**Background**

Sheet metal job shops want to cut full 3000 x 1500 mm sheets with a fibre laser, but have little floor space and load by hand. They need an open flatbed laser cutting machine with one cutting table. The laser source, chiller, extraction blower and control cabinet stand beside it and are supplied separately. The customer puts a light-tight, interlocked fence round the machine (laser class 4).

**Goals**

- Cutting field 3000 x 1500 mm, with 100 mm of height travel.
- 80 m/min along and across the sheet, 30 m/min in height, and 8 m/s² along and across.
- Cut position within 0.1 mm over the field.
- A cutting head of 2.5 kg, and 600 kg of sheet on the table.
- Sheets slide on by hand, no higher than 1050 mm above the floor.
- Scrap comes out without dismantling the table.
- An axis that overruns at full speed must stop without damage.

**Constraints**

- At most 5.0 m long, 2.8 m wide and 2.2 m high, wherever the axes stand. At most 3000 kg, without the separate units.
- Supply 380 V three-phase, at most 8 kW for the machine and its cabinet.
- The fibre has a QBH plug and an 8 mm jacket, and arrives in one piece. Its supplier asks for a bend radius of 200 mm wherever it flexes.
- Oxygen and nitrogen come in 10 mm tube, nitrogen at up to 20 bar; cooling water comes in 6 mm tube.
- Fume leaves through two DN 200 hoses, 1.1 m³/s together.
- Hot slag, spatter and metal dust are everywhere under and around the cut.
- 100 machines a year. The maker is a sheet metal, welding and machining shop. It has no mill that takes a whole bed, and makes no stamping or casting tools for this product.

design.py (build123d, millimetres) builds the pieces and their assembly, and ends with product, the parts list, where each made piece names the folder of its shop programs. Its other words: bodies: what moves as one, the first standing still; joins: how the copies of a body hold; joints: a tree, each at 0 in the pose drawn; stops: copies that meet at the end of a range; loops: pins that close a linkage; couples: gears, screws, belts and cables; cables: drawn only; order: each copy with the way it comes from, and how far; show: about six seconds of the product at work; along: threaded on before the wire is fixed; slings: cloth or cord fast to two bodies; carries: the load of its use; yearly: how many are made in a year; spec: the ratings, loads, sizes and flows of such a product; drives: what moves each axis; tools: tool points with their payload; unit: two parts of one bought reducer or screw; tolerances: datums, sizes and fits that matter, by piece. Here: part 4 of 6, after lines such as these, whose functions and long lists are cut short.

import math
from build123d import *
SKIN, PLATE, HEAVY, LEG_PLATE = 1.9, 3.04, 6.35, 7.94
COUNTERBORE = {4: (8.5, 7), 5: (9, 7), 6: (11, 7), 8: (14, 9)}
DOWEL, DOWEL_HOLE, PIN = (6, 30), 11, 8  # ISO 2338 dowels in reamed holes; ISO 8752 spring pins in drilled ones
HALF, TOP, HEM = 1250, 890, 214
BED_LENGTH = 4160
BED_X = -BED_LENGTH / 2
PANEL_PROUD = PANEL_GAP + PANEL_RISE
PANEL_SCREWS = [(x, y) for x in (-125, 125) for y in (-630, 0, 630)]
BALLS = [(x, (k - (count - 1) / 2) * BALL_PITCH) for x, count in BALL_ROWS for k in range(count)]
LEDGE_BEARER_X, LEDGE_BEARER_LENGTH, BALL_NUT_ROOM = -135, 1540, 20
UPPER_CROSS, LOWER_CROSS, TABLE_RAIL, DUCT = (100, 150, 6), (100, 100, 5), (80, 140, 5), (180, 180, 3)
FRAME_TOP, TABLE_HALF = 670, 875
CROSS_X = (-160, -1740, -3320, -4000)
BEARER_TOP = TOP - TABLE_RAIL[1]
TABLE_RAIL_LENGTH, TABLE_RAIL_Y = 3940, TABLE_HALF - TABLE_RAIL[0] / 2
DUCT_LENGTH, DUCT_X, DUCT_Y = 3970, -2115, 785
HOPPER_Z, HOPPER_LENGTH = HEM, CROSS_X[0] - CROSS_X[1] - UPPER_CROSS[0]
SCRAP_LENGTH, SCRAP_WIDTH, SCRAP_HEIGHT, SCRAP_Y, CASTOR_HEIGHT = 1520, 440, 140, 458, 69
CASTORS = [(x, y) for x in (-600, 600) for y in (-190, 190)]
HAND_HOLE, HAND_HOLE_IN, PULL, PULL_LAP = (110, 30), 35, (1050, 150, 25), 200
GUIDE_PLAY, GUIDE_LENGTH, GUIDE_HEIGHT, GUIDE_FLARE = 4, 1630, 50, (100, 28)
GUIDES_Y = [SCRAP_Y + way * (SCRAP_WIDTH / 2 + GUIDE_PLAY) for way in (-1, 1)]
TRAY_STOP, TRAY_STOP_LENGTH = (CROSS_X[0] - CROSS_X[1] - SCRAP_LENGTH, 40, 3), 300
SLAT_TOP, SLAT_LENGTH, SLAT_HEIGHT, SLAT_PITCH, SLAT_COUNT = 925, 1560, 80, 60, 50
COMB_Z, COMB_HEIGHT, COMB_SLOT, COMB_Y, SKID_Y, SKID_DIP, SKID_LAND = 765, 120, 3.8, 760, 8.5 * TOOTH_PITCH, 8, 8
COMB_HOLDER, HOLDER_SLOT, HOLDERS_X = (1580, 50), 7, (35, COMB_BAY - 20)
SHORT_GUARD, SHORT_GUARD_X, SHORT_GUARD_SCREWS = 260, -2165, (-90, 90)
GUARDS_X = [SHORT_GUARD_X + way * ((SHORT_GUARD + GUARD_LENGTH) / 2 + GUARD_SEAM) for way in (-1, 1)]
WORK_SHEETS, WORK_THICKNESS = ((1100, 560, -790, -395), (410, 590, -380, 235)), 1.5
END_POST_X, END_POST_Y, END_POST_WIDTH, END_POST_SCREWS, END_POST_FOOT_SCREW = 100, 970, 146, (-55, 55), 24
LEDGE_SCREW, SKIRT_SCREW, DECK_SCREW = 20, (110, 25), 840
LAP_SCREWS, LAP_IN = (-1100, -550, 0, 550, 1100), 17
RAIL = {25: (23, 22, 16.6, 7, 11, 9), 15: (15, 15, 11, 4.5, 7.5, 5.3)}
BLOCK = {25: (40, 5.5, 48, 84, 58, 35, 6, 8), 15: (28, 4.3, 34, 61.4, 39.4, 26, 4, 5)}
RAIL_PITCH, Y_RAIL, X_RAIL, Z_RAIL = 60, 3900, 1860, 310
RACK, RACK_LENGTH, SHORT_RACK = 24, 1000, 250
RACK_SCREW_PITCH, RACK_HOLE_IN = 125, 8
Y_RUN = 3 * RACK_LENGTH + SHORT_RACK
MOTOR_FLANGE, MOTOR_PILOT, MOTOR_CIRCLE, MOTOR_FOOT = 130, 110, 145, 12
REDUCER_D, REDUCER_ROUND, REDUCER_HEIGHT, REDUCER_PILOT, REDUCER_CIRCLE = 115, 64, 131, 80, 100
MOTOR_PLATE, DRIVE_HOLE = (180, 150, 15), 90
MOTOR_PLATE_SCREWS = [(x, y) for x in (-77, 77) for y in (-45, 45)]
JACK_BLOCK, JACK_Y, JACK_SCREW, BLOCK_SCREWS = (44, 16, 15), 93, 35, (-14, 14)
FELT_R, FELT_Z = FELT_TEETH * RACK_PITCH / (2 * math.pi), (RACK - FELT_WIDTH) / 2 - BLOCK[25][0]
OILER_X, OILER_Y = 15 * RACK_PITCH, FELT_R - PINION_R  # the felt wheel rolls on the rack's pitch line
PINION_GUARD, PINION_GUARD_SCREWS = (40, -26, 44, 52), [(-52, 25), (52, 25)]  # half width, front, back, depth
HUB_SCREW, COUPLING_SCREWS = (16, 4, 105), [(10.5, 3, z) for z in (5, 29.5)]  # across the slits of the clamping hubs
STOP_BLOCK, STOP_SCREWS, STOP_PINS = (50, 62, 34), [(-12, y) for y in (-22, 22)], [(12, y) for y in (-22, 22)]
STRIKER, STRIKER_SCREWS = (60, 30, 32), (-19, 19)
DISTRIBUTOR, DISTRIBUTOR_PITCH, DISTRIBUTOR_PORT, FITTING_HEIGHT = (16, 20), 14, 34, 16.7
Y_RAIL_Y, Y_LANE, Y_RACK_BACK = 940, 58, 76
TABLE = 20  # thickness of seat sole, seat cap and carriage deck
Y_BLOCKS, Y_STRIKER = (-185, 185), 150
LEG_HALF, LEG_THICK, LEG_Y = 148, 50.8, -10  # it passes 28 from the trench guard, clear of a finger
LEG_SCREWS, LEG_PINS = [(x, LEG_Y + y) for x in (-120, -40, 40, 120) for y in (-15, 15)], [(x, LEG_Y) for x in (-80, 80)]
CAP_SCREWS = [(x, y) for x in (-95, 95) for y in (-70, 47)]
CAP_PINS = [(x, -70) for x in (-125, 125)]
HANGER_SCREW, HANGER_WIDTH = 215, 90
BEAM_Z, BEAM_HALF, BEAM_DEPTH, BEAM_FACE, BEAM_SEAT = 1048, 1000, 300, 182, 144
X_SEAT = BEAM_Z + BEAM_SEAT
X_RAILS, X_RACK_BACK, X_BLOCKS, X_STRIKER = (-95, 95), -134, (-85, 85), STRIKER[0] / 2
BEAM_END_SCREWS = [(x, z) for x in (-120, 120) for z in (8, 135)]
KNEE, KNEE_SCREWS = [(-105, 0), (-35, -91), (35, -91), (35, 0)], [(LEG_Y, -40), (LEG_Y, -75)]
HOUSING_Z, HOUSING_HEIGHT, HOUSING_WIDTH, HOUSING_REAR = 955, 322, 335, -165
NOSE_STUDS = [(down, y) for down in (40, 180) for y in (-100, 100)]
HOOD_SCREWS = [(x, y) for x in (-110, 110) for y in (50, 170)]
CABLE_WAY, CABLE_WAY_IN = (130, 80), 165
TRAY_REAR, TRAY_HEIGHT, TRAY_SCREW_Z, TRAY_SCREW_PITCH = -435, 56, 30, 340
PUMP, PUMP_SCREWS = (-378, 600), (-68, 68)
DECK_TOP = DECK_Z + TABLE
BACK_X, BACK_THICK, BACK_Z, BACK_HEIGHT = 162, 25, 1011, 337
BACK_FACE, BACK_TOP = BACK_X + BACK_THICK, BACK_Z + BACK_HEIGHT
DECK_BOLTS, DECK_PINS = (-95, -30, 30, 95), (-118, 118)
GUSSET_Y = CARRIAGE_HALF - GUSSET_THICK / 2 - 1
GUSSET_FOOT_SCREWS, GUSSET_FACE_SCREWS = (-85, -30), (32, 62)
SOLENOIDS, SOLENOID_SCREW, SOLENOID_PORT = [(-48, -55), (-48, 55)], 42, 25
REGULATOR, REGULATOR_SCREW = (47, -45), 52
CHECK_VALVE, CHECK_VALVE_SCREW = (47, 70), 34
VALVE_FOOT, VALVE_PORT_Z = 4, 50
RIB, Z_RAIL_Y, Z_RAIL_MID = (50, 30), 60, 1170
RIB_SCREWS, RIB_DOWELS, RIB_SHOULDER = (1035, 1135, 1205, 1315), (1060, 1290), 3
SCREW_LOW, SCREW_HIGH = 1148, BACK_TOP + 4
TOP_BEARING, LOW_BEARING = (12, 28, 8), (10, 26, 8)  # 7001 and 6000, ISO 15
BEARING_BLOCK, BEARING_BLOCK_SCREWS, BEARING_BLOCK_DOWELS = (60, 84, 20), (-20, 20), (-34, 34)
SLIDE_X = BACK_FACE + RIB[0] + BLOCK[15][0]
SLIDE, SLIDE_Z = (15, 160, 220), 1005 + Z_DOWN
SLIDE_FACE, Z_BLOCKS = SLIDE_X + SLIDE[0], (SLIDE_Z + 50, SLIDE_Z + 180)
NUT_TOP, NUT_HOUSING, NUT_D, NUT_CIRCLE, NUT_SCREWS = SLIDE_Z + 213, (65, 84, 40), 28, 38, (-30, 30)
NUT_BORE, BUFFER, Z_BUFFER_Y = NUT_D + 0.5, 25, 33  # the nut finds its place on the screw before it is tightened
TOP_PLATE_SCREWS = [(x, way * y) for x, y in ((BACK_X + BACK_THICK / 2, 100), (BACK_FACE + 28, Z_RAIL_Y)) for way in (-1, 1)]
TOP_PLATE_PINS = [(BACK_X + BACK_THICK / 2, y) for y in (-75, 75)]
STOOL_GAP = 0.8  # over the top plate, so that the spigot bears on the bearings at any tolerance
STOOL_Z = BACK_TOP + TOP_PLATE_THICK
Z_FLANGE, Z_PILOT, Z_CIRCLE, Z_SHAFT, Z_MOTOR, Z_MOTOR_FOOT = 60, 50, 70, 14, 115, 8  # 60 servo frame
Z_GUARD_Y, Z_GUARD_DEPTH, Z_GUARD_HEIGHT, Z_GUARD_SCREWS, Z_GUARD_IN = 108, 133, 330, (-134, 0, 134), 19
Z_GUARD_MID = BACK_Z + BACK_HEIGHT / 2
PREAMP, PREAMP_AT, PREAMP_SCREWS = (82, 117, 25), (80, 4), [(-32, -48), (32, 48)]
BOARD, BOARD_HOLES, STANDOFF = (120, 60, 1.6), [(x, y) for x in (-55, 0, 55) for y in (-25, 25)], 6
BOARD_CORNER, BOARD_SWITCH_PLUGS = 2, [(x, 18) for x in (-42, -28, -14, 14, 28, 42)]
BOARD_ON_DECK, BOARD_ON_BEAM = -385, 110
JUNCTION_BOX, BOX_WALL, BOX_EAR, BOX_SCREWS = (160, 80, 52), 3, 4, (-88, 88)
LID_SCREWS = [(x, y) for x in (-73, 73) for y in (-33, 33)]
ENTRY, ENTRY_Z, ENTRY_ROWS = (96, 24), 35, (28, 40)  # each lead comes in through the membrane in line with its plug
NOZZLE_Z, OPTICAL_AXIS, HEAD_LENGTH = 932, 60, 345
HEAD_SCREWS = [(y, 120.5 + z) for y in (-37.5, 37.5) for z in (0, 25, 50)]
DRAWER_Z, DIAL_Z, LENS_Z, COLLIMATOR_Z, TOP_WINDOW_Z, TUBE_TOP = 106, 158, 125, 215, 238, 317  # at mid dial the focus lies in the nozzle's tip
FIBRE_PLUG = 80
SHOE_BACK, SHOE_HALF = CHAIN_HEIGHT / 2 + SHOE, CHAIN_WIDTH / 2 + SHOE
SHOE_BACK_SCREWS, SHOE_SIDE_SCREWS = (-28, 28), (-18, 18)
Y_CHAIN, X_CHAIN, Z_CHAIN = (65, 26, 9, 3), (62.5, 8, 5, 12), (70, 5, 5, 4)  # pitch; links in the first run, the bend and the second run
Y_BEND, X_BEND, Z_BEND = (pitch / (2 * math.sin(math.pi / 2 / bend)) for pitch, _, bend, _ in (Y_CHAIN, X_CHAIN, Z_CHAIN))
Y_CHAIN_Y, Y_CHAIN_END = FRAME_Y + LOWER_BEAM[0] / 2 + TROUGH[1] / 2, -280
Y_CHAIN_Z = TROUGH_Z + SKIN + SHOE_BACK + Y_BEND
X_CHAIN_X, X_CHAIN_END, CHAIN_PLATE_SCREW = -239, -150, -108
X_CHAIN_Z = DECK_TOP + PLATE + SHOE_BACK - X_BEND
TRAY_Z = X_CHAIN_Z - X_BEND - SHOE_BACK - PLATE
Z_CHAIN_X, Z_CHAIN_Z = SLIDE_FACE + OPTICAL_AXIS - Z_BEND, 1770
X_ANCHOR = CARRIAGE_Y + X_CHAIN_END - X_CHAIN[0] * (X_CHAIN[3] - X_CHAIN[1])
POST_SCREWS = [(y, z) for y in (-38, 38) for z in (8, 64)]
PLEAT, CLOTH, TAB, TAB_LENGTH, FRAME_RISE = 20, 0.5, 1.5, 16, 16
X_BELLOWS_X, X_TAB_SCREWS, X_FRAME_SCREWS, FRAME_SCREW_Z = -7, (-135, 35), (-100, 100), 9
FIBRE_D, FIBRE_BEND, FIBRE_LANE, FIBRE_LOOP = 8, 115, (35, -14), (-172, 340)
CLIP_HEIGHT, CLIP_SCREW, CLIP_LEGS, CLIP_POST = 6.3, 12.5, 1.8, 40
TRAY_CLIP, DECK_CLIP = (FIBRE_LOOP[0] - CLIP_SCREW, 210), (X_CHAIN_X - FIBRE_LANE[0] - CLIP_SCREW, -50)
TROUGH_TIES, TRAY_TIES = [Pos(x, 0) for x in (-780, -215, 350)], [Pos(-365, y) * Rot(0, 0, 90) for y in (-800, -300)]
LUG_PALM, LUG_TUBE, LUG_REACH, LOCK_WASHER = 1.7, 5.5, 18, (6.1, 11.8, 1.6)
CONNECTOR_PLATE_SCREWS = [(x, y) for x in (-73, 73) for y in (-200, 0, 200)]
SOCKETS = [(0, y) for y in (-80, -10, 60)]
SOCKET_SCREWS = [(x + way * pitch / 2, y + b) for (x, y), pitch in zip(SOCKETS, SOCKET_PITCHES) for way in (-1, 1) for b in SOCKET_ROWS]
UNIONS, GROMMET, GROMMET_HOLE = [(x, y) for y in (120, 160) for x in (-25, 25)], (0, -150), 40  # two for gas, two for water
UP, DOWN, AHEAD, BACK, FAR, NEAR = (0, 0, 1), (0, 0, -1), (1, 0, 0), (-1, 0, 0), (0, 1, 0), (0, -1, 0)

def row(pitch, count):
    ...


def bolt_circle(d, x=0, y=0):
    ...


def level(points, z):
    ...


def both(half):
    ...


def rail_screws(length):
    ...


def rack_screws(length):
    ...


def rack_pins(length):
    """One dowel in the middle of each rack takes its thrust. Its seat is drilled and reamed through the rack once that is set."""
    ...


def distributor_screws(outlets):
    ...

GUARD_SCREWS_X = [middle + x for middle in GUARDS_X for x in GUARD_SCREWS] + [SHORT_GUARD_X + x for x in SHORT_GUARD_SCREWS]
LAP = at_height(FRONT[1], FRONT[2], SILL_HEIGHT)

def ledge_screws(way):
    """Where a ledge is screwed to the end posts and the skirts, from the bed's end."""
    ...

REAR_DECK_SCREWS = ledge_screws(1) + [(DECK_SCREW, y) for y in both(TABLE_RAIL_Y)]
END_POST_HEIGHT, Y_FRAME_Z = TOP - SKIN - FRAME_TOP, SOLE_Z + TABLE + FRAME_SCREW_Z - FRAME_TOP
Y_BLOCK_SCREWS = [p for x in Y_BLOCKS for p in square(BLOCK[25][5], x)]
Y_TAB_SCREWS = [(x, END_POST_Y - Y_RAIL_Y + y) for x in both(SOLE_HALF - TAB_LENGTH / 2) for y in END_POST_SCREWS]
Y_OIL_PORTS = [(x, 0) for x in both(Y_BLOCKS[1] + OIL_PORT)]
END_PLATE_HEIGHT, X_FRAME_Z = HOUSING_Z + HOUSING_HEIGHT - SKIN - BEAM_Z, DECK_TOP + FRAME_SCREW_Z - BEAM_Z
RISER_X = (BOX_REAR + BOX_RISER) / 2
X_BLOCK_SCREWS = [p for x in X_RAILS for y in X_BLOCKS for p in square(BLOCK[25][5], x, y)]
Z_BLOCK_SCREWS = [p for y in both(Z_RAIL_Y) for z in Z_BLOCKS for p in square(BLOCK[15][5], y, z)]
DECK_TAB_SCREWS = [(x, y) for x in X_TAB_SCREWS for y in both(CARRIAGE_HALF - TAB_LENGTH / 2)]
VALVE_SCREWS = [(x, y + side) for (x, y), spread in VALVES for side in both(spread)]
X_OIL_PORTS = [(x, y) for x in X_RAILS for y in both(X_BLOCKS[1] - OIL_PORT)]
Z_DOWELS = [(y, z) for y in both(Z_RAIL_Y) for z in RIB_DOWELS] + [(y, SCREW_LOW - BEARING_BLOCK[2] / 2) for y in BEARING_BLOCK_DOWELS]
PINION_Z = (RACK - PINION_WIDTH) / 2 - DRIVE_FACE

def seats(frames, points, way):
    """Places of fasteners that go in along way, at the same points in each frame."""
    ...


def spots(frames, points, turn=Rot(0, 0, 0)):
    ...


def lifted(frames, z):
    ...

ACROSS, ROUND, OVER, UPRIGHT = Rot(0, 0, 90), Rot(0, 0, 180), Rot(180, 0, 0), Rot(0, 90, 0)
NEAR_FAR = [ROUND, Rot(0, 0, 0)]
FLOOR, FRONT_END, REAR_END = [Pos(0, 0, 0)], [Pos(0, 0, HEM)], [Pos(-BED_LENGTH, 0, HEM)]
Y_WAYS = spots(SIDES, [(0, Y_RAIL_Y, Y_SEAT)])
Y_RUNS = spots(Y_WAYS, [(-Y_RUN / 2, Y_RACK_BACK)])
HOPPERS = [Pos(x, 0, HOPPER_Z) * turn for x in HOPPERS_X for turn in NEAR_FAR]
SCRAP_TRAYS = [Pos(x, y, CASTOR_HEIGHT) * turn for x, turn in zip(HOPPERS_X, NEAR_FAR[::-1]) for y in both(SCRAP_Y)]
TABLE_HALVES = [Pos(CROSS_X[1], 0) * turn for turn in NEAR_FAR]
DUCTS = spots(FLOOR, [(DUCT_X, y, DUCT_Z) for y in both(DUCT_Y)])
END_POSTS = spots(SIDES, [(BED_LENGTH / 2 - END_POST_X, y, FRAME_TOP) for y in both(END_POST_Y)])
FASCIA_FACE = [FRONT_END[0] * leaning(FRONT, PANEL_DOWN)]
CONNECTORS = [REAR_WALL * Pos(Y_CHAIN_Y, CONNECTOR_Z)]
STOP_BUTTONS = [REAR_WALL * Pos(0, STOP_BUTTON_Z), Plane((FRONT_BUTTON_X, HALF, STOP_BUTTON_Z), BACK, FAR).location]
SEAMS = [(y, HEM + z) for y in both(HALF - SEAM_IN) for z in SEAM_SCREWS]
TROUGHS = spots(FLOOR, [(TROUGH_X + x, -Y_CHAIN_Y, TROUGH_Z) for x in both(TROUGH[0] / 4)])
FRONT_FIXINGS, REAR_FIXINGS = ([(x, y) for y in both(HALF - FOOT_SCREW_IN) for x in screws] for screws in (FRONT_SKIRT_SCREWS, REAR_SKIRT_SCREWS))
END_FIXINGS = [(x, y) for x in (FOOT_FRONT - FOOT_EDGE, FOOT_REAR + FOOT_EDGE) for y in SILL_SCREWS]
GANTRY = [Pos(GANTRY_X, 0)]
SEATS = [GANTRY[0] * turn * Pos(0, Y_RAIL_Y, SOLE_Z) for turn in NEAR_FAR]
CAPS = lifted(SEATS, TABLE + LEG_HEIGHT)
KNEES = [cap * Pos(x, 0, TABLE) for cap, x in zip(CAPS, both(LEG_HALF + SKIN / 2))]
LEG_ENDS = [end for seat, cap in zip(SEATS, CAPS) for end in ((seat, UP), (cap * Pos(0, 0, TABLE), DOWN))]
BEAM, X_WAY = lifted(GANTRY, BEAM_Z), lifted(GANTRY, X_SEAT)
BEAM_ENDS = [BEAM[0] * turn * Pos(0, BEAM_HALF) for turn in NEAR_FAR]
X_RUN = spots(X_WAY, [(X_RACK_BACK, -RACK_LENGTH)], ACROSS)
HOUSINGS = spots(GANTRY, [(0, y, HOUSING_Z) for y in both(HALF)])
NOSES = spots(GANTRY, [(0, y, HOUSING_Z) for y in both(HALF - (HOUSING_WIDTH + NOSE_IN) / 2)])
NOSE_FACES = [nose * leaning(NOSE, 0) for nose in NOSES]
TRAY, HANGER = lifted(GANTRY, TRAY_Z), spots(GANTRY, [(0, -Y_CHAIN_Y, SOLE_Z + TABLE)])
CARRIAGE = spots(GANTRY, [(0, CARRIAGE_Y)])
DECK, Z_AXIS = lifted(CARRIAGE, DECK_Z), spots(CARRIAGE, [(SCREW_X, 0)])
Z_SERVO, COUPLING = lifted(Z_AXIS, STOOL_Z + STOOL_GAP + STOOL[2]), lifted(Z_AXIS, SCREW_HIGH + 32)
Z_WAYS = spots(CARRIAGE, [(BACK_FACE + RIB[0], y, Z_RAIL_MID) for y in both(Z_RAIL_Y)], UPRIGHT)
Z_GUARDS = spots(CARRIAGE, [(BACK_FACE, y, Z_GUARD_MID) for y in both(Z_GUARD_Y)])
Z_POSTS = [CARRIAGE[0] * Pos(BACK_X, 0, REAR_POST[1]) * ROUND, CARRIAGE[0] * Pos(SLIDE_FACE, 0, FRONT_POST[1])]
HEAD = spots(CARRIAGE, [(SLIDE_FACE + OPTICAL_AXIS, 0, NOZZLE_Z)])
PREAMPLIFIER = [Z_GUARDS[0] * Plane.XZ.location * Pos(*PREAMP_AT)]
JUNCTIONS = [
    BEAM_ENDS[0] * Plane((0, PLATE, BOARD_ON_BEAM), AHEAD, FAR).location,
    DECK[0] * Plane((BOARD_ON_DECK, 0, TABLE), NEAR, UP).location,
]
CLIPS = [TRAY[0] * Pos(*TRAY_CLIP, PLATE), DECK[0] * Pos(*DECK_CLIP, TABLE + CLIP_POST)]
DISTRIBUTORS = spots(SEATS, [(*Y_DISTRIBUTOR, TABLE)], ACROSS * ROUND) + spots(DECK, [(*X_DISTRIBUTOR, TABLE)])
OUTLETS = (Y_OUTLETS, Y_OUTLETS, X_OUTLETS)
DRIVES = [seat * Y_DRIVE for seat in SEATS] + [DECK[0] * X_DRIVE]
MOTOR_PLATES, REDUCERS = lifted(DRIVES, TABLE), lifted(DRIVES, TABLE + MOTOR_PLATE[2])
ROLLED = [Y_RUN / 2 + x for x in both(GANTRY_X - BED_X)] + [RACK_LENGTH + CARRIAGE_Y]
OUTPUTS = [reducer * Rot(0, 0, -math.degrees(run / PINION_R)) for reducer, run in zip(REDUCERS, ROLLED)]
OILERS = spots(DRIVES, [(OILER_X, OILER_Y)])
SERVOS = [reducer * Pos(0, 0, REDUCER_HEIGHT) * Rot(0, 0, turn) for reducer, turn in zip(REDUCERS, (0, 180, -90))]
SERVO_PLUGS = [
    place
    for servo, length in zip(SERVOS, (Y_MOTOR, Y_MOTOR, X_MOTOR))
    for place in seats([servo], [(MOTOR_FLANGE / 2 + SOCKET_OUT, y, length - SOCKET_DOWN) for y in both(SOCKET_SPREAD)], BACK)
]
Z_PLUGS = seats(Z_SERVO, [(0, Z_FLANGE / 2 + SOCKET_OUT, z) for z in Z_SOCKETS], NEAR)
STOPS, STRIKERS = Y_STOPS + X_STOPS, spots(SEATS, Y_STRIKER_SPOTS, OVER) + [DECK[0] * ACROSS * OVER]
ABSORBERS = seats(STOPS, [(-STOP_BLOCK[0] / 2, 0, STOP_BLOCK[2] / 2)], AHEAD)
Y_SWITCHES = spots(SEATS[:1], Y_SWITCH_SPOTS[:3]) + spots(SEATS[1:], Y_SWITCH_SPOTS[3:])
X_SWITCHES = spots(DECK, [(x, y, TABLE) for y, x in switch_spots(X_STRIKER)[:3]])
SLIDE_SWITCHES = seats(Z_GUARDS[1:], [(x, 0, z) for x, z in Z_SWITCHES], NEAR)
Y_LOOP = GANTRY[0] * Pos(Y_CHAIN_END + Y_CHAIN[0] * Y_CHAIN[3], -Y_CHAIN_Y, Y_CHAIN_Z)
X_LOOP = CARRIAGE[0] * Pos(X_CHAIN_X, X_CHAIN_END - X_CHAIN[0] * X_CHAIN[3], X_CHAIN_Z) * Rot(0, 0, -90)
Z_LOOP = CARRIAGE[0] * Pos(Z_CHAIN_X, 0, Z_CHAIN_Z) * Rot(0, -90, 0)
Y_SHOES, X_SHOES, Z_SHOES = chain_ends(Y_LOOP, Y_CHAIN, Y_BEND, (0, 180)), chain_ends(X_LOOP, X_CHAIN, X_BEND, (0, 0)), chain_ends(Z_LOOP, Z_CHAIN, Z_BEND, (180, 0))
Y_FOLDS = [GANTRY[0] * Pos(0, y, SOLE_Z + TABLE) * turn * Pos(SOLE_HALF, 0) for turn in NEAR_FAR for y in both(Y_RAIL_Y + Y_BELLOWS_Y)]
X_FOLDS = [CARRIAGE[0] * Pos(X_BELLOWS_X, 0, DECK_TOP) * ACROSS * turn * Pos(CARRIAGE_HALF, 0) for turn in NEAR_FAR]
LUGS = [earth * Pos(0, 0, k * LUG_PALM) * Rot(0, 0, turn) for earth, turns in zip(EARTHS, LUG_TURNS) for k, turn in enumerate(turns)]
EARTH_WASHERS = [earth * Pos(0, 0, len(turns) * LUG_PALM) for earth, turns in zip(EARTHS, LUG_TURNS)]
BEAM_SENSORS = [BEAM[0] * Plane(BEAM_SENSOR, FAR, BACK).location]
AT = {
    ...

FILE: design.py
    "Trough tie": [TROUGHS[0] * place for place in TROUGH_TIES],
    "Earth lug": LUGS,
    "Earth washer": EARTH_WASHERS,
    "Earth screw": lifted(EARTH_WASHERS, LOCK_WASHER[2]),
    # Extraction and table
    "Duct": [DUCTS[0] * OVER, DUCTS[1]],
    "Duct cap": seats(DUCTS, [(DUCT_LENGTH / 2, 0, 0)], BACK),
    "Duct outlet": seats(DUCTS, [(-DUCT_LENGTH / 2, 0, 0)], AHEAD),
    "Exhaust spigot": seats(DUCTS, [(-DUCT_LENGTH / 2 - PLATE, 0, 0)], AHEAD),
    "Hopper outer wall": HOPPERS,
    "Hopper inner wall": HOPPERS,
    "Hopper end": spots(HOPPERS, [(x, 0) for x in both((HOPPER_LENGTH - SKIN) / 2)]),
    "Tray guide": [half * Pos(0, y, HEM - GUIDE_HEIGHT / 2) * Rot(flip, 0, 0) * Pos(0, GUIDES_Y[1] - SCRAP_Y) for half in TABLE_HALVES for y in both(SCRAP_Y) for flip in (0, 180)],
    "Tray stop": spots(FLOOR, [(CROSS_X[1], y, HEM - TRAY_STOP[1] / 2) for y in both(SCRAP_Y)], ACROSS),
    "Scrap tray": SCRAP_TRAYS,
    "Tray pull": spots(SCRAP_TRAYS[2:], [(SCRAP_LENGTH / 2 - PULL_LAP, 0)]),
    "Castor fork": spots(SCRAP_TRAYS, CASTORS),
    "Castor wheel": spots(SCRAP_TRAYS, CASTORS),
    "Castor nut": spots(SCRAP_TRAYS, level(CASTORS, SKIN)),
    "Table bearer": spots(FLOOR, [(x, 0, BEARER_TOP - LOWER_CROSS[1] / 2) for x in CROSS_X], ACROSS),
    "Table rail": [Pos(BED_X, 0, TOP - TABLE_RAIL[1] / 2) * Rot(flip, 0, 0) * Pos(0, TABLE_RAIL_Y) for flip in (180, 0)],
    "Ledge bearer": spots(TABLE_HALVES, [(LEDGE_BEARER_X - CROSS_X[1], 0, TOP - TABLE_RAIL[1] / 2)], ACROSS),
    "Comb holder": spots(TABLE_HALVES, [(x, 0, BEARER_TOP) for x in HOLDERS_X]),
    "Comb": spots(TABLE_HALVES, [(0, y, COMB_Z) for y in both(COMB_Y)]),
    "Skid comb": spots(TABLE_HALVES, [(0, y, COMB_Z) for y in both(SKID_Y)]),
    "Bearer roof": spots(FLOOR, [(CROSS_X[1], y, BEARER_TOP + COMB_HOLDER[1] + HOLDERS_X[0] + HEAVY / 2) for y in row((COMB_Y + SKID_Y) / 2, 3)]),
    "Slat": spots(FLOOR, [(CROSS_X[1] + x, 0, SLAT_TOP - SLAT_HEIGHT) for x in row(SLAT_PITCH, SLAT_COUNT)]),
    "Trench guard": [Pos(x, 0, TOP) * turn * Pos(0, TABLE_HALF) for turn in NEAR_FAR for x in GUARDS_X],
    "Short trench guard": [Pos(SHORT_GUARD_X, 0, TOP) * turn * Pos(0, TABLE_HALF) for turn in NEAR_FAR],
    "Guard screw": [place for y, way in zip(both(TABLE_HALF + SKIN), (FAR, NEAR)) for place in seats(FLOOR, [(x, y, TOP - TABLE_RAIL[1] / 2) for x in GUARD_SCREWS_X], way)],
    "Steel work sheet": [Pos(*WORK_SHEETS[0][2:], SLAT_TOP)],
    "Stainless work sheet": [Pos(*WORK_SHEETS[1][2:], SLAT_TOP)],
    # Bed covers
    "Near front skirt": spots(FRONT_END, [(0, -HALF)]),
    "Far front skirt": spots(FRONT_END, [(0, HALF)]),
    "Rear skirt": [Pos(1.5 * BED_X, 0, HEM) * turn * Pos(0, HALF) for turn in NEAR_FAR],
    "Skirt screw": seats(FRONT_END, level(FRONT_FIXINGS + REAR_FIXINGS, -HEAVY), UP),
    "Front skirt clinch nut": spots(FRONT_END, level(FRONT_FIXINGS, SKIN)),
    "Rear skirt clinch nut": spots(FRONT_END, level(REAR_FIXINGS, SKIN)),
    "Seam screw": seats(FLOOR, [(BED_X + SKIN, y, z) for y, z in SEAMS], BACK),
    "Seam clinch nut": seats(FLOOR, [(SKIN - BED_LENGTH, y, z) for y, z in SEAMS], BACK),
    "Fascia": FRONT_END,
    "Sill": FRONT_END,
    "Lap screw": seats(FRONT_END, [(LAP[0] - LAP_IN, y, LAP[1] + SKIN) for y in LAP_SCREWS], DOWN),
    "Sill clinch nut": seats(FRONT_END, [(LAP[0] - LAP_IN, y, LAP[1] - SKIN) for y in LAP_SCREWS], UP),
    "Raised panel": lifted(FASCIA_FACE, PANEL_PROUD),
    "Panel bracket": spots(FASCIA_FACE, PANEL_SCREWS),
    "Panel clinch nut": spots(FASCIA_FACE, level(PANEL_SCREWS, SKIN)),
    "Panel screw": seats(FASCIA_FACE, level(PANEL_SCREWS, -SKIN), UP),
    "End cover screw": seats(FRONT_END, level(END_FIXINGS, -HEAVY), UP),
    "End cover clinch nut": spots(FRONT_END, level(END_FIXINGS, SKIN)),
    "End post": END_POSTS,
    "End post screw": seats(END_POSTS, [(END_POST_FOOT_SCREW, y, PLATE) for y in END_POST_SCREWS], DOWN),
    "Post top clinch nut": seats(END_POSTS, [(END_POST_X - LEDGE_SCREW, y, END_POST_HEIGHT - PLATE) for y in END_POST_SCREWS], UP),
    "Post web clinch nut": seats(END_POSTS, [(PLATE, y, Y_FRAME_Z) for y in END_POST_SCREWS], BACK),
    "Front ledge": lifted(FLOOR, TOP + PLATE),
    "Ball transfer": spots(FLOOR, level(BALLS, TOP + PLATE)),
    "Ball transfer nut": seats(FLOOR, level(BALLS, TOP), UP),
    "Rear deck": [Pos(-BED_LENGTH, 0, TOP + SKIN)],
    "Ledge screw": seats(FLOOR, level(ledge_screws(-1), TOP + PLATE), DOWN),
    "Rear deck screw": seats(REAR_END, level(REAR_DECK_SCREWS, TOP - HEM + SKIN), DOWN),
    "Ledge clinch nut": seats(FLOOR, [(x, y, TOP - SKIN) for x in (-SKIRT_SCREW[0], SKIRT_SCREW[0] - BED_LENGTH) for y in both(HALF - SKIRT_SCREW[1])], UP),
    "Rear cover": REAR_END,
    "Rear cover screw": seats(FLOOR, [(-BED_LENGTH - SKIN, y, z) for y, z in SEAMS], AHEAD),
    "Connector plate": CONNECTORS,
    "Connector plate screw": spots(CONNECTORS, level(CONNECTOR_PLATE_SCREWS, PLATE)),
    "Plate clinch nut": seats(CONNECTORS, level(CONNECTOR_PLATE_SCREWS, -SKIN), UP),
    "Power socket": spots(CONNECTORS, [(*SOCKETS[0], PLATE)]),
    "Encoder socket": spots(CONNECTORS, [(*SOCKETS[1], PLATE)]),
    "Signal socket": spots(CONNECTORS, [(*SOCKETS[2], PLATE)]),
    "Socket screw": spots(CONNECTORS, level(SOCKET_SCREWS, PLATE + 4)),
    "Socket clinch nut": seats(CONNECTORS, level(SOCKET_SCREWS, 0), UP),
    "Gas union": spots(CONNECTORS, level(UNIONS[:2], PLATE)),
    "Gas union nut": seats(CONNECTORS, level(UNIONS[:2], 0), UP),
    "Bulkhead union": spots(CONNECTORS, level(UNIONS[2:], PLATE)),
    "Union nut": seats(CONNECTORS, level(UNIONS[2:], 0), UP),
    "Fibre grommet": spots(CONNECTORS, [GROMMET]),
    "Stop button body": STOP_BUTTONS,
    "Stop button head": STOP_BUTTONS,
    "Stop button nut": lifted(STOP_BUTTONS, -SKIN - 6),
    # Y axis
    "Y rail": Y_WAYS,
    "Y rail screw": spots(Y_WAYS, [(x, 0, RAIL[25][1] - RAIL[25][5]) for x in rail_screws(Y_RAIL)]),
    "Y rack": spots(Y_RUNS, [(k * RACK_LENGTH, 0) for k in range(3)]),
    "Y short rack": spots(Y_RUNS, [(Y_RUN - SHORT_RACK, 0)]),
    "Y rack screw": spots(Y_RUNS, [(x, RACK_HOLE_IN, RACK - COUNTERBORE[6][1]) for x in rack_screws(Y_RUN)]),
    "Y rack pin": spots(Y_RUNS, [(x, RACK_HOLE_IN, -13) for x in rack_pins(Y_RUN)]),
    "Y guide block": [seat * Pos(x, 0, -BLOCK[25][0]) * turn for seat in SEATS for x, turn in zip(Y_BLOCKS, NEAR_FAR)],
    "Y block screw": spots(SEATS, level(Y_BLOCK_SCREWS, TABLE - COUNTERBORE[6][1])),
    "Stop block": STOPS,
    "Stop screw": spots(STOPS, level(STOP_SCREWS, STOP_BLOCK[2] - COUNTERBORE[8][1])),
    "Stop pin": spots(STOPS, level(STOP_PINS, STOP_BLOCK[2])),
    "Shock absorber": ABSORBERS,
    "Absorber plunger": ABSORBERS,
    "Absorber nut": seats(ABSORBERS, [(0, 0, -STOP_BLOCK[0])], UP),
    "Striker": STRIKERS,
    "Striker screw": spots(STRIKERS, [(x, 0, STRIKER[2] - COUNTERBORE[8][1]) for x in STRIKER_SCREWS]),
    "Striker pin": lifted(STRIKERS, STRIKER[2]),
    "Y switch": Y_SWITCHES,
    "Y drag chain": [Y_LOOP],
    "Y chain bracket": Y_SHOES,
    "Y chain screw": [place for shoe, t in zip(Y_SHOES, (SKIN, PLATE)) for place in seats([shoe], [(0, y, -SHOE_BACK - t) for y in SHOE_BACK_SCREWS], UP)],
    "Y chain hanger": HANGER,
    "Hanger screw": spots(HANGER, [(-HANGER_SCREW, y, PLATE) for y in SHOE_BACK_SCREWS]),
    "Y near rear bellows": [Y_FOLDS[0]],
    "Y far rear bellows": [Y_FOLDS[1]],
    "Y near front bellows": [Y_FOLDS[2]],
    "Y far front bellows": [Y_FOLDS[3]],
    "Y tab screw": spots(SEATS, level(Y_TAB_SCREWS, TABLE + TAB)),
    "Y frame screw": seats(END_POSTS, [(-TAB, y, Y_FRAME_Z) for y in END_POST_SCREWS], AHEAD),
    # Gantry
    "Seat sole": SEATS,
    "Seat leg": lifted(SEATS, TABLE),
    "Seat cap": CAPS,
    "Leg screw": [place for end, way in LEG_ENDS for place in seats([end], level(LEG_SCREWS, way[2] * COUNTERBORE[8][1]), way)],
    "Leg pin": [place for end, way in LEG_ENDS for place in seats([end], level(LEG_PINS, 0), way)],
    "Knee cover": KNEES,
    "Knee screw": seats(BEAM, [(LEG_HALF + SKIN, side, z) for y, z in KNEE_SCREWS for side in both(Y_RAIL_Y + y)], BACK),
    "Gantry beam": BEAM,
    "Beam screw": seats(CAPS, level(CAP_SCREWS, 0), UP),
    "Beam dowel": seats(CAPS, level(CAP_PINS, 0), UP),
    "Beam end plate": BEAM_ENDS,
    "End plate screw": seats(BEAM_ENDS, [(x, PLATE, z) for x, z in BEAM_END_SCREWS], NEAR),
    "Hood clinch nut": seats(BEAM_ENDS, level(HOOD_SCREWS, END_PLATE_HEIGHT - PLATE), UP),
    "X frame clinch nut": seats(BEAM_ENDS, [(x, PLATE, X_FRAME_Z) for x in X_FRAME_SCREWS], NEAR),
    "Cable tray": TRAY,
    "Tray tie": [TRAY[0] * place for place in TRAY_TIES],
    "Tray screw": seats(BEAM, [(-BEAM_DEPTH / 2 - PLATE, y, TRAY_SCREW_Z) for y in row(TRAY_SCREW_PITCH, 6)], AHEAD),
    "Oil pump": spots(TRAY, [(*PUMP, PLATE)]),
    "Pump screw": spots(TRAY, [(PUMP[0], PUMP[1] + y, PLATE + VALVE_FOOT) for y in PUMP_SCREWS]),
    "Beam sensor": BEAM_SENSORS,
    "Sensor screw": lifted(BEAM_SENSORS, LUG_PALM),
    "Tray clinch nut": seats(TRAY, [(PUMP[0], PUMP[1] + y, 0) for y in PUMP_SCREWS] + [(*TRAY_CLIP, 0)], UP),
    "Y oil distributor": DISTRIBUTORS[:2],
    "X oil distributor": DISTRIBUTORS[2:],
    "Distributor screw": [bar * Pos(x, 0, DISTRIBUTOR[1]) for bar, outlets in zip(DISTRIBUTORS, OUTLETS) for x in distributor_screws(outlets)],
    "Oil fitting": spots(SEATS, level(Y_OIL_PORTS, TABLE)) + spots(DECK, level(X_OIL_PORTS, TABLE)),
    **{part: spots(CLIPS, [(CLIP_SCREW, 0)], ROUND) for part in ("Fibre clip", "Clip liner")},
    "Clip screw": lifted(CLIPS, CLIP_LEGS),
    "Clip post": lifted(CLIPS[1:], -CLIP_POST),
    "Near housing hood": HOUSINGS[:1],
    "Far housing hood": HOUSINGS[1:],
    "Near housing side": HOUSINGS[:1],
    "Far housing side": HOUSINGS[1:],
    "Housing front": NOSES,
    "Housing panel": NOSES,
    "Housing cheek": spots(GANTRY, [(0, y, HOUSING_Z) for y in both(HALF - HOUSING_WIDTH + SKIN / 2)]),
    "Housing stud": seats(NOSE_FACES, level(NOSE_STUDS, 0), UP),
    "Housing nut": seats(NOSE_FACES, level(NOSE_STUDS, -SKIN), UP),
    "Hood screw": spots(BEAM_ENDS, level(HOOD_SCREWS, END_PLATE_HEIGHT + SKIN)),
    "Edge trim": spots(GANTRY, [(HOUSING_REAR, y, HOUSING_Z) for y in both(HALF - CABLE_WAY_IN)]),
    "Cable box lid": spots(HOUSINGS[:1], [(0, (HOUSING_WIDTH + SKIN) / 2)]),
    "Cable box side": HOUSINGS[:1],
    # Rack drives
    "Motor plate": MOTOR_PLATES,
    "Motor plate washer": spots(REDUCERS, MOTOR_PLATE_SCREWS),
    "Motor plate screw": spots(REDUCERS, level(MOTOR_PLATE_SCREWS, 1.6)),
    "Jack block": spots(MOTOR_PLATES, [(0, JACK_Y)]),
    "Jack block screw": spots(MOTOR_PLATES, [(x, JACK_Y, JACK_BLOCK[2]) for x in BLOCK_SCREWS]),
    "Jack screw": seats(MOTOR_PLATES, [(0, MOTOR_PLATE[1] / 2 + JACK_SCREW, JACK_BLOCK[2] / 2)], NEAR),
    "Jack lock nut": seats(MOTOR_PLATES, [(0, JACK_Y + JACK_BLOCK[1] / 2, JACK_BLOCK[2] / 2)], NEAR),
    "Pinion guard": DRIVES,
    "Pinion guard screw": seats(DRIVES, level(PINION_GUARD_SCREWS, -SKIN), UP),
    "Y reducer case": REDUCERS[:2],
    "X reducer case": REDUCERS[2:],
    "Reducer output": OUTPUTS,
    "Reducer input": REDUCERS,
    "Reducer screw, thread lock": seats(MOTOR_PLATES, level(bolt_circle(REDUCER_CIRCLE), COUNTERBORE[8][1]), UP),
    "Pinion": lifted(OUTPUTS, PINION_Z),
    "Pinion key": OUTPUTS,
    "Pinion washer": seats(OUTPUTS, [(0, 0, PINION_Z)], UP),
    "Pinion screw, thread lock": seats(OUTPUTS, [(0, 0, PINION_Z - 3)], UP),
    "Y servo motor": SERVOS[:2],
    "Y servo rotor": SERVOS[:2],
    "X servo motor": SERVOS[2:],
    "X servo rotor": SERVOS[2:],
    "Motor screw, thread lock": spots(SERVOS, level(bolt_circle(MOTOR_CIRCLE), MOTOR_FOOT)),
    "Hub screw": seats(REDUCERS, [HUB_SCREW], NEAR),
    "Motor plug": SERVO_PLUGS,
    "Rack oiler": OILERS,

    "Felt wheel": [oiler * Pos(0, 0, FELT_Z) * Rot(0, 0, -math.degrees((run + OILER_X) / FELT_R)) for oiler, run in zip(OILERS, ROLLED)],
    # X axis
    "X rail": spots(X_WAY, [(x, 0) for x in X_RAILS], ACROSS),
    "X rail screw": spots(X_WAY, [(x, y, RAIL[25][1] - RAIL[25][5]) for x in X_RAILS for y in rail_screws(X_RAIL)]),
    "X rack": spots(X_RUN, [(0, 0), (RACK_LENGTH, 0)]),
    "X rack screw": spots(X_RUN, [(x, RACK_HOLE_IN, RACK - COUNTERBORE[6][1]) for x in rack_screws(2 * RACK_LENGTH)]),
    "X rack pin": spots(X_RUN, [(x, RACK_HOLE_IN, -13) for x in rack_pins(2 * RACK_LENGTH)]),
    "X guide block": [CARRIAGE[0] * Pos(x, y, X_SEAT) * ACROSS * turn for x in X_RAILS for y, turn in zip(X_BLOCKS, NEAR_FAR[::-1])],
    "X block screw": spots(DECK, level(X_BLOCK_SCREWS, TABLE - COUNTERBORE[6][1])),
    "X switch": X_SWITCHES,
    "X drag chain": [X_LOOP],
    "X chain bracket": X_SHOES,
    "X chain screw": seats(X_SHOES, [(0, y, -SHOE_BACK - PLATE) for y in SHOE_BACK_SCREWS], UP),
    "X chain plate": spots(DECK, [(X_CHAIN_X, X_CHAIN_END, TABLE)]),
    "Chain plate screw": spots(DECK, [(X_CHAIN_X + x, CHAIN_PLATE_SCREW, TABLE + PLATE) for x in SHOE_BACK_SCREWS]),
    "X near bellows": X_FOLDS[:1],
    "X far bellows": X_FOLDS[1:],
    "X tab screw": spots(DECK, level(DECK_TAB_SCREWS, TABLE + TAB)),
    "X frame screw": seats(BEAM_ENDS, [(x, -TAB, X_FRAME_Z) for x in X_FRAME_SCREWS], FAR),
    # Carriage
    "Carriage deck": DECK,
    "Back plate": spots(CARRIAGE, [(BACK_X, 0, BACK_Z)]),
    "Deck screw": seats(DECK, [(BACK_FACE - COUNTERBORE[8][1], y, TABLE / 2) for y in DECK_BOLTS], BACK),
    "Deck pin": seats(DECK, [(BACK_FACE, y, TABLE / 2) for y in DECK_PINS], BACK),
    "Gusset": spots(DECK, [(BACK_X, y, TABLE) for y in both(GUSSET_Y)]),
    "Gusset foot screw": seats(DECK, [(BACK_X + x, y, COUNTERBORE[6][1]) for y in both(GUSSET_Y) for x in GUSSET_FOOT_SCREWS], UP),
    "Gusset face screw": seats(DECK, [(BACK_FACE - COUNTERBORE[6][1], y, TABLE + z) for y in both(GUSSET_Y) for z in GUSSET_FACE_SCREWS], BACK),
    "Gas valve": spots(DECK, level(SOLENOIDS, TABLE)),
    "Gas valve coil": spots(DECK, level(SOLENOIDS, TABLE + 30)),
    "Proportional valve": spots(DECK, [(*REGULATOR, TABLE)]),
    "Check valve": spots(DECK, [(*CHECK_VALVE, TABLE)]),
    "Valve screw": spots(DECK, level(VALVE_SCREWS, TABLE + VALVE_FOOT)),
    "Near Z guard": Z_GUARDS[:1],
    "Far Z guard": Z_GUARDS[1:],
    "Z guard screw": seats(CARRIAGE, [(BACK_FACE + PLATE, y, Z_GUARD_MID + z) for y in both(Z_GUARD_Y - Z_GUARD_IN) for z in Z_GUARD_SCREWS], BACK),
    "Preamplifier": PREAMPLIFIER,
    "Preamplifier screw": spots(PREAMPLIFIER, level(PREAMP_SCREWS, 8)),
    "Preamplifier clinch nut": seats(PREAMPLIFIER, level(PREAMP_SCREWS, -PLATE), UP),
    "Junction box": JUNCTIONS,
    "Cable entry": JUNCTIONS,
    "Box screw": spots(JUNCTIONS, [(x, 0, BOX_EAR) for x in BOX_SCREWS]),
    "Box clinch nut": seats(JUNCTIONS[:1], [(x, 0, -PLATE) for x in BOX_SCREWS], UP),
    "Junction board": lifted(JUNCTIONS, STANDOFF),
    "Board screw": spots(JUNCTIONS, level(BOARD_HOLES, STANDOFF + BOARD[2])),
    "Junction box lid": lifted(JUNCTIONS, JUNCTION_BOX[2]),
    "Lid screw": spots(JUNCTIONS, level(LID_SCREWS, JUNCTION_BOX[2] + BOX_WALL)),
    # Z axis
    "Z rib": spots(CARRIAGE, [(BACK_FACE, y, BACK_Z) for y in both(Z_RAIL_Y)]),
    "Rib screw": seats(CARRIAGE, [(BACK_X + COUNTERBORE[6][1], y, z) for y in both(Z_RAIL_Y) for z in RIB_SCREWS], AHEAD),
    "Z dowel": seats(CARRIAGE, [(BACK_FACE + DOWEL_HOLE - 1, y, z) for y, z in Z_DOWELS], AHEAD),
    "Z rail": Z_WAYS,
    "Z rail screw": spots(Z_WAYS, [(x, 0, RAIL[15][1] - RAIL[15][5]) for x in rail_screws(Z_RAIL)]),
    "Z guide block": [way * Pos(Z_RAIL_MID - z, 0) * turn for way in Z_WAYS for z, turn in zip(Z_BLOCKS, NEAR_FAR[::-1])],
    "Z block screw": seats(CARRIAGE, [(SLIDE_FACE - COUNTERBORE[4][1], y, z) for y, z in Z_BLOCK_SCREWS], BACK),
    "Top plate": lifted(Z_AXIS, BACK_TOP),
    "Top plate screw": spots(CARRIAGE, level(TOP_PLATE_SCREWS, STOOL_Z - COUNTERBORE[8][1])),
    "Top plate pin": spots(CARRIAGE, level(TOP_PLATE_PINS, STOOL_Z)),
    "Bearing block": lifted(Z_AXIS, SCREW_LOW - BEARING_BLOCK[2]),
    "Bearing block screw": seats(CARRIAGE, [(BACK_X + COUNTERBORE[6][1], y, SCREW_LOW - BEARING_BLOCK[2] / 2) for y in BEARING_BLOCK_SCREWS], AHEAD),
    "Ball screw": lifted(Z_AXIS, SCREW_LOW),
    "Ball nut": lifted(Z_AXIS, NUT_TOP),
    "Ball nut screw": spots(Z_AXIS, level(bolt_circle(NUT_CIRCLE), NUT_TOP + 10)),
    "Nut housing": lifted(Z_AXIS, NUT_TOP - NUT_HOUSING[2]),
    "Nut housing screw": seats(CARRIAGE, [(SLIDE_FACE - COUNTERBORE[6][1], y, NUT_TOP - NUT_HOUSING[2] / 2) for y in NUT_SCREWS], BACK),
    "Top bearing inner ring": spots(Z_AXIS, [(0, 0, SCREW_HIGH + z) for z in (0, TOP_BEARING[2])]),
    "Top bearing outer ring": spots(Z_AXIS, [(0, 0, SCREW_HIGH + z) for z in (0, TOP_BEARING[2])]),
    "Low bearing inner ring": lifted(Z_AXIS, SCREW_LOW - LOW_BEARING[2]),
    "Low bearing outer ring": lifted(Z_AXIS, SCREW_LOW - LOW_BEARING[2]),
    "Circlip": lifted(Z_AXIS, SCREW_LOW - LOW_BEARING[2] - 1.05),
    "Bearing lock nut": lifted(Z_AXIS, SCREW_HIGH + 2 * TOP_BEARING[2]),
    "Motor stool": lifted(Z_AXIS, STOOL_Z + STOOL_GAP),
    "Coupling": COUPLING,
    "Coupling screw": seats(COUPLING, COUPLING_SCREWS, NEAR),
    "Z servo motor": Z_SERVO,
    "Z brake and encoder": Z_SERVO,
    "Z servo rotor": Z_SERVO,
    "Z motor screw": spots(Z_SERVO, level(bolt_circle(Z_CIRCLE), Z_MOTOR_FOOT)),
    "Z motor plug": Z_PLUGS,
    "Z buffer": seats(Z_AXIS, [(0, Z_BUFFER_Y, SCREW_LOW)], DOWN) + seats(Z_AXIS, [(0, Z_BUFFER_Y, BACK_TOP)], UP),
    "Z low switch": SLIDE_SWITCHES[:1],
    "Z switch": SLIDE_SWITCHES[1:],
    "Z switch nut": seats(SLIDE_SWITCHES, [(0, 0, -PLATE)], UP),
    "Z slide": spots(CARRIAGE, [(SLIDE_X, 0, SLIDE_Z)]),
    "Rear chain post": Z_POSTS[:1],
    "Front chain post": Z_POSTS[1:],
    "Post screw": seats(Z_POSTS, [(PLATE, y, z) for y, z in POST_SCREWS], BACK),
    "Z drag chain": [Z_LOOP],
    "Z chain bracket": Z_SHOES,
    "Z chain screw": [place for shoe in Z_SHOES for y, way in zip(both(SHOE_HALF + PLATE), (FAR, NEAR)) for place in seats([shoe], [(x, y, 0) for x in SHOE_SIDE_SCREWS], way)],
    # Cutting head
    "Head body": HEAD,
    "Head screw": seats(HEAD, [(5 - OPTICAL_AXIS, y, z) for y, z in HEAD_SCREWS], BACK),
    "Collimator tube": HEAD,
    "Fibre socket": HEAD,
    "Fibre plug": HEAD,
    "Collimating lens": lifted(HEAD, COLLIMATOR_Z),
    "Focusing lens": lifted(HEAD, LENS_Z),
    "Protective window": lifted(HEAD, TOP_WINDOW_Z) + lifted(HEAD, DRAWER_Z),
    "Lens holder": HEAD,
    "Focus dial": spots(HEAD, [(0, 0, DIAL_Z)], UPRIGHT),
    "Window drawer": lifted(HEAD, DRAWER_Z),
    "Nozzle cone": HEAD,
    "Ceramic ring": HEAD,
    "Lock ring": HEAD,
    "Nozzle": HEAD,
}


def placed(name, piece):
    return [place * piece for place in AT[name]]


# ---------------------------------------------------------------- cables and hoses


def course(body, frame, *stations):
    return [[body, list((frame * Pos(*p)).position), list((frame * Pos(*way)).position - frame.position)] for p, way in stations]


def laid(body, frame, radius, *corners):
    """A line that runs straight from corner to corner and rounds each on the radius. The first and the last only give its direction."""
    points, stations = [Vector(*p) for p in corners], []
    for before, corner, after in zip(points, points[1:], points[2:]):
        way, onward = (corner - before).normalized(), (after - corner).normalized()
        turn, spin = way.get_angle(onward), Axis((0, 0, 0), way.cross(onward))
        spoke, count = way.cross(spin.direction) * radius, math.ceil(turn / (24 if radius == FIBRE_BEND else 46))
        centre = corner - way * (radius * math.tan(math.radians(turn / 2))) - spoke
        stations += [(tuple(centre + spoke.rotate(spin, turn * k / count)), tuple(way.rotate(spin, turn * k / count))) for k in range(count + 1)]
    return course(body, frame, *stations)


def into(body, place, height):
    """A line's end, straight down into a plug or port."""
    return course(body, place, ((0, 0, height), DOWN))


def out_of(body, place, height):
    return course(body, place, ((0, 0, height), UP))


def through_chain(bodies, loop, size, radius, across, inward):
    pitch, first, _, second = size
    r = radius - inward
    bend = [((r * math.sin(a), across, -r * math.cos(a)), (math.cos(a), 0, math.sin(a))) for a in (k * math.pi / 4 for k in range(5))]
    return course(bodies[0], loop, ((-first * pitch - 35, across, -r), AHEAD), *bend) + course(bodies[1], loop, ((-second * pitch - 25, across, r), BACK))


def up_to_gantry(spot, a, b):
    """From the connector plate along the trough, through the Y chain and up into the cable box."""
    start = course("bed", CONNECTORS[0], ((*spot, -20), DOWN))
    trough = course("bed", AT["Trough tie"][0], ((0, a, SKIN + SHOE_BACK + b), AHEAD))
    riser = course("gantry", GANTRY[0], ((RISER_X - b, a - Y_CHAIN_Y, 745), UP), ((RISER_X + a, b - Y_CHAIN_Y, 955), UP))
    return start + trough + through_chain(("bed", "gantry"), Y_LOOP, Y_CHAIN, Y_BEND, a, b) + riser


def along_tray(a, b, end):
    return course("gantry", TRAY[0], *[((RISER_X + a, y, 24 - b), FAR) for y in (-1020, end)])


def over_to_carriage(a, b, chain_a):
    """Along the tray in one lane, and round into the X chain's."""
    radius = (X_CHAIN_X - chain_a - RISER_X - a) / 2
    turn = course("gantry", TRAY[0], ((RISER_X + a + radius, X_ANCHOR + 35 + radius, 32 - b), AHEAD))
    return along_tray(a, b, X_ANCHOR + 35) + turn + through_chain(("gantry", "carriage"), X_LOOP, X_CHAIN, X_BEND, -chain_a, -b)


def along_deck(a, b):
    """Forward beside the X reducer."""
    return course("carriage", CARRIAGE[0], ((-165, a / 3 - 80, DECK_TOP + 54 + b), AHEAD))


def down_to_head(a, inward=0):
    way = through_chain(("head", "carriage"), Z_LOOP, Z_CHAIN, Z_BEND, a, inward)
    return [[body if k == 6 else "carriage", p, [-v for v in d]] for k, (body, p, d) in enumerate(way[::-1])]


def fibre():
    """It has the outermost lane of all three chains, and a clip at each end of the X chain."""
    across, inward = FIBRE_LANE
    riser, y, high, low = RISER_X - across, -Y_CHAIN_Y - across, TRAY_Z + 24 - inward, TRAY_Z + PLATE + CLIP_HEIGHT
    (loop, crown), lane, deck, post = FIBRE_LOOP, X_CHAIN_X - across, DECK_TOP + CLIP_POST + CLIP_HEIGHT, Z_CHAIN_X - Z_BEND
    upper, lower = Y_CHAIN_Z + Y_BEND - inward, X_CHAIN_Z - X_BEND + inward
    way = course("bed", CONNECTORS[0], ((*GROMMET, 60), DOWN)) + up_to_gantry(GROMMET, -across, inward)[:-3]
    way += laid("gantry", GANTRY[0], FIBRE_BEND, (0, y, upper), (riser, y, upper), (riser, y, high), (riser, crown, high), (loop, crown, low), (loop, 150, low), (lane, 0, lower), (lane, X_ANCHOR, lower))
    way += through_chain(("gantry", "carriage"), X_LOOP, X_CHAIN, X_BEND, -across, inward) + course("carriage", CLIPS[1], ((CLIP_SCREW, 0, CLIP_HEIGHT), FAR))
    way += laid("carriage", CARRIAGE[0], FIBRE_BEND, (lane, 0, deck), (lane, 95, deck), (-55, 95, 1395), (post, 0, 1395), (post, 0, Z_CHAIN_Z))
    return way + down_to_head(0, inward)[1:-1] + down_to_head(0)[-1:] + into("head", HEAD[0], HEAD_LENGTH + FIBRE_PLUG)


def into_box(k, plug):
    """Through the membrane and down on to the board's plug."""
    body, z, top = ("gantry", "carriage")[k], ENTRY_ROWS[plug not in BOARD_SWITCH_PLUGS], STANDOFF + 10
    outside = (plug[0], JUNCTION_BOX[1] / 2 + 5, z)
    return course(body, JUNCTIONS[k], (outside, NEAR)) + laid(body, JUNCTIONS[k], z - top, outside, (*plug, z), (*plug, 0))


def backwards(stations):
    return [[body, p, [-v for v in way]] for body, p, way in stations[::-1]]


def oil_link(body, frame, start, end, z, *corners):
    """Up from one port, along at a height by way of the corners, and down into another."""
    a, b = (tuple((frame.inverse() * place).position) for place in (start, end))
    return out_of(body, start, 0) + laid(body, frame, 20, a, *level([a[:2], *corners, b[:2]], z), b) + into(body, end, 0)


def to_deck_box(plug, lane, radius, *corners):
    """From the corners back along the far side of the X reducer, in a lane over the motor plate."""
    z, entry = DECK_TOP + 30 + 5 * lane, DECK_TOP + ENTRY_ROWS[plug not in BOARD_SWITCH_PLUGS]
    past_reducer = [(-110, 70, z), (-250, 70, z), (-310, -plug[0], entry), (BOARD_ON_DECK, -plug[0], entry)]
    return laid("carriage", CARRIAGE[0], radius, *corners, *past_reducer) + into_box(1, plug)


def port(at, y):
    return CARRIAGE[0] * Pos(at[0], at[1] + y, DECK_TOP)


def hose_arch(start, end, rise):
    a, b = (place.position for place in (start, end))
    crown = course("carriage", FLOOR[0], (tuple((a + b) / 2 + Vector(0, 0, VALVE_PORT_Z + rise)), tuple((b - a).normalized())))
    return out_of("carriage", start, VALVE_PORT_Z) + crown + into("carriage", end, VALVE_PORT_Z)
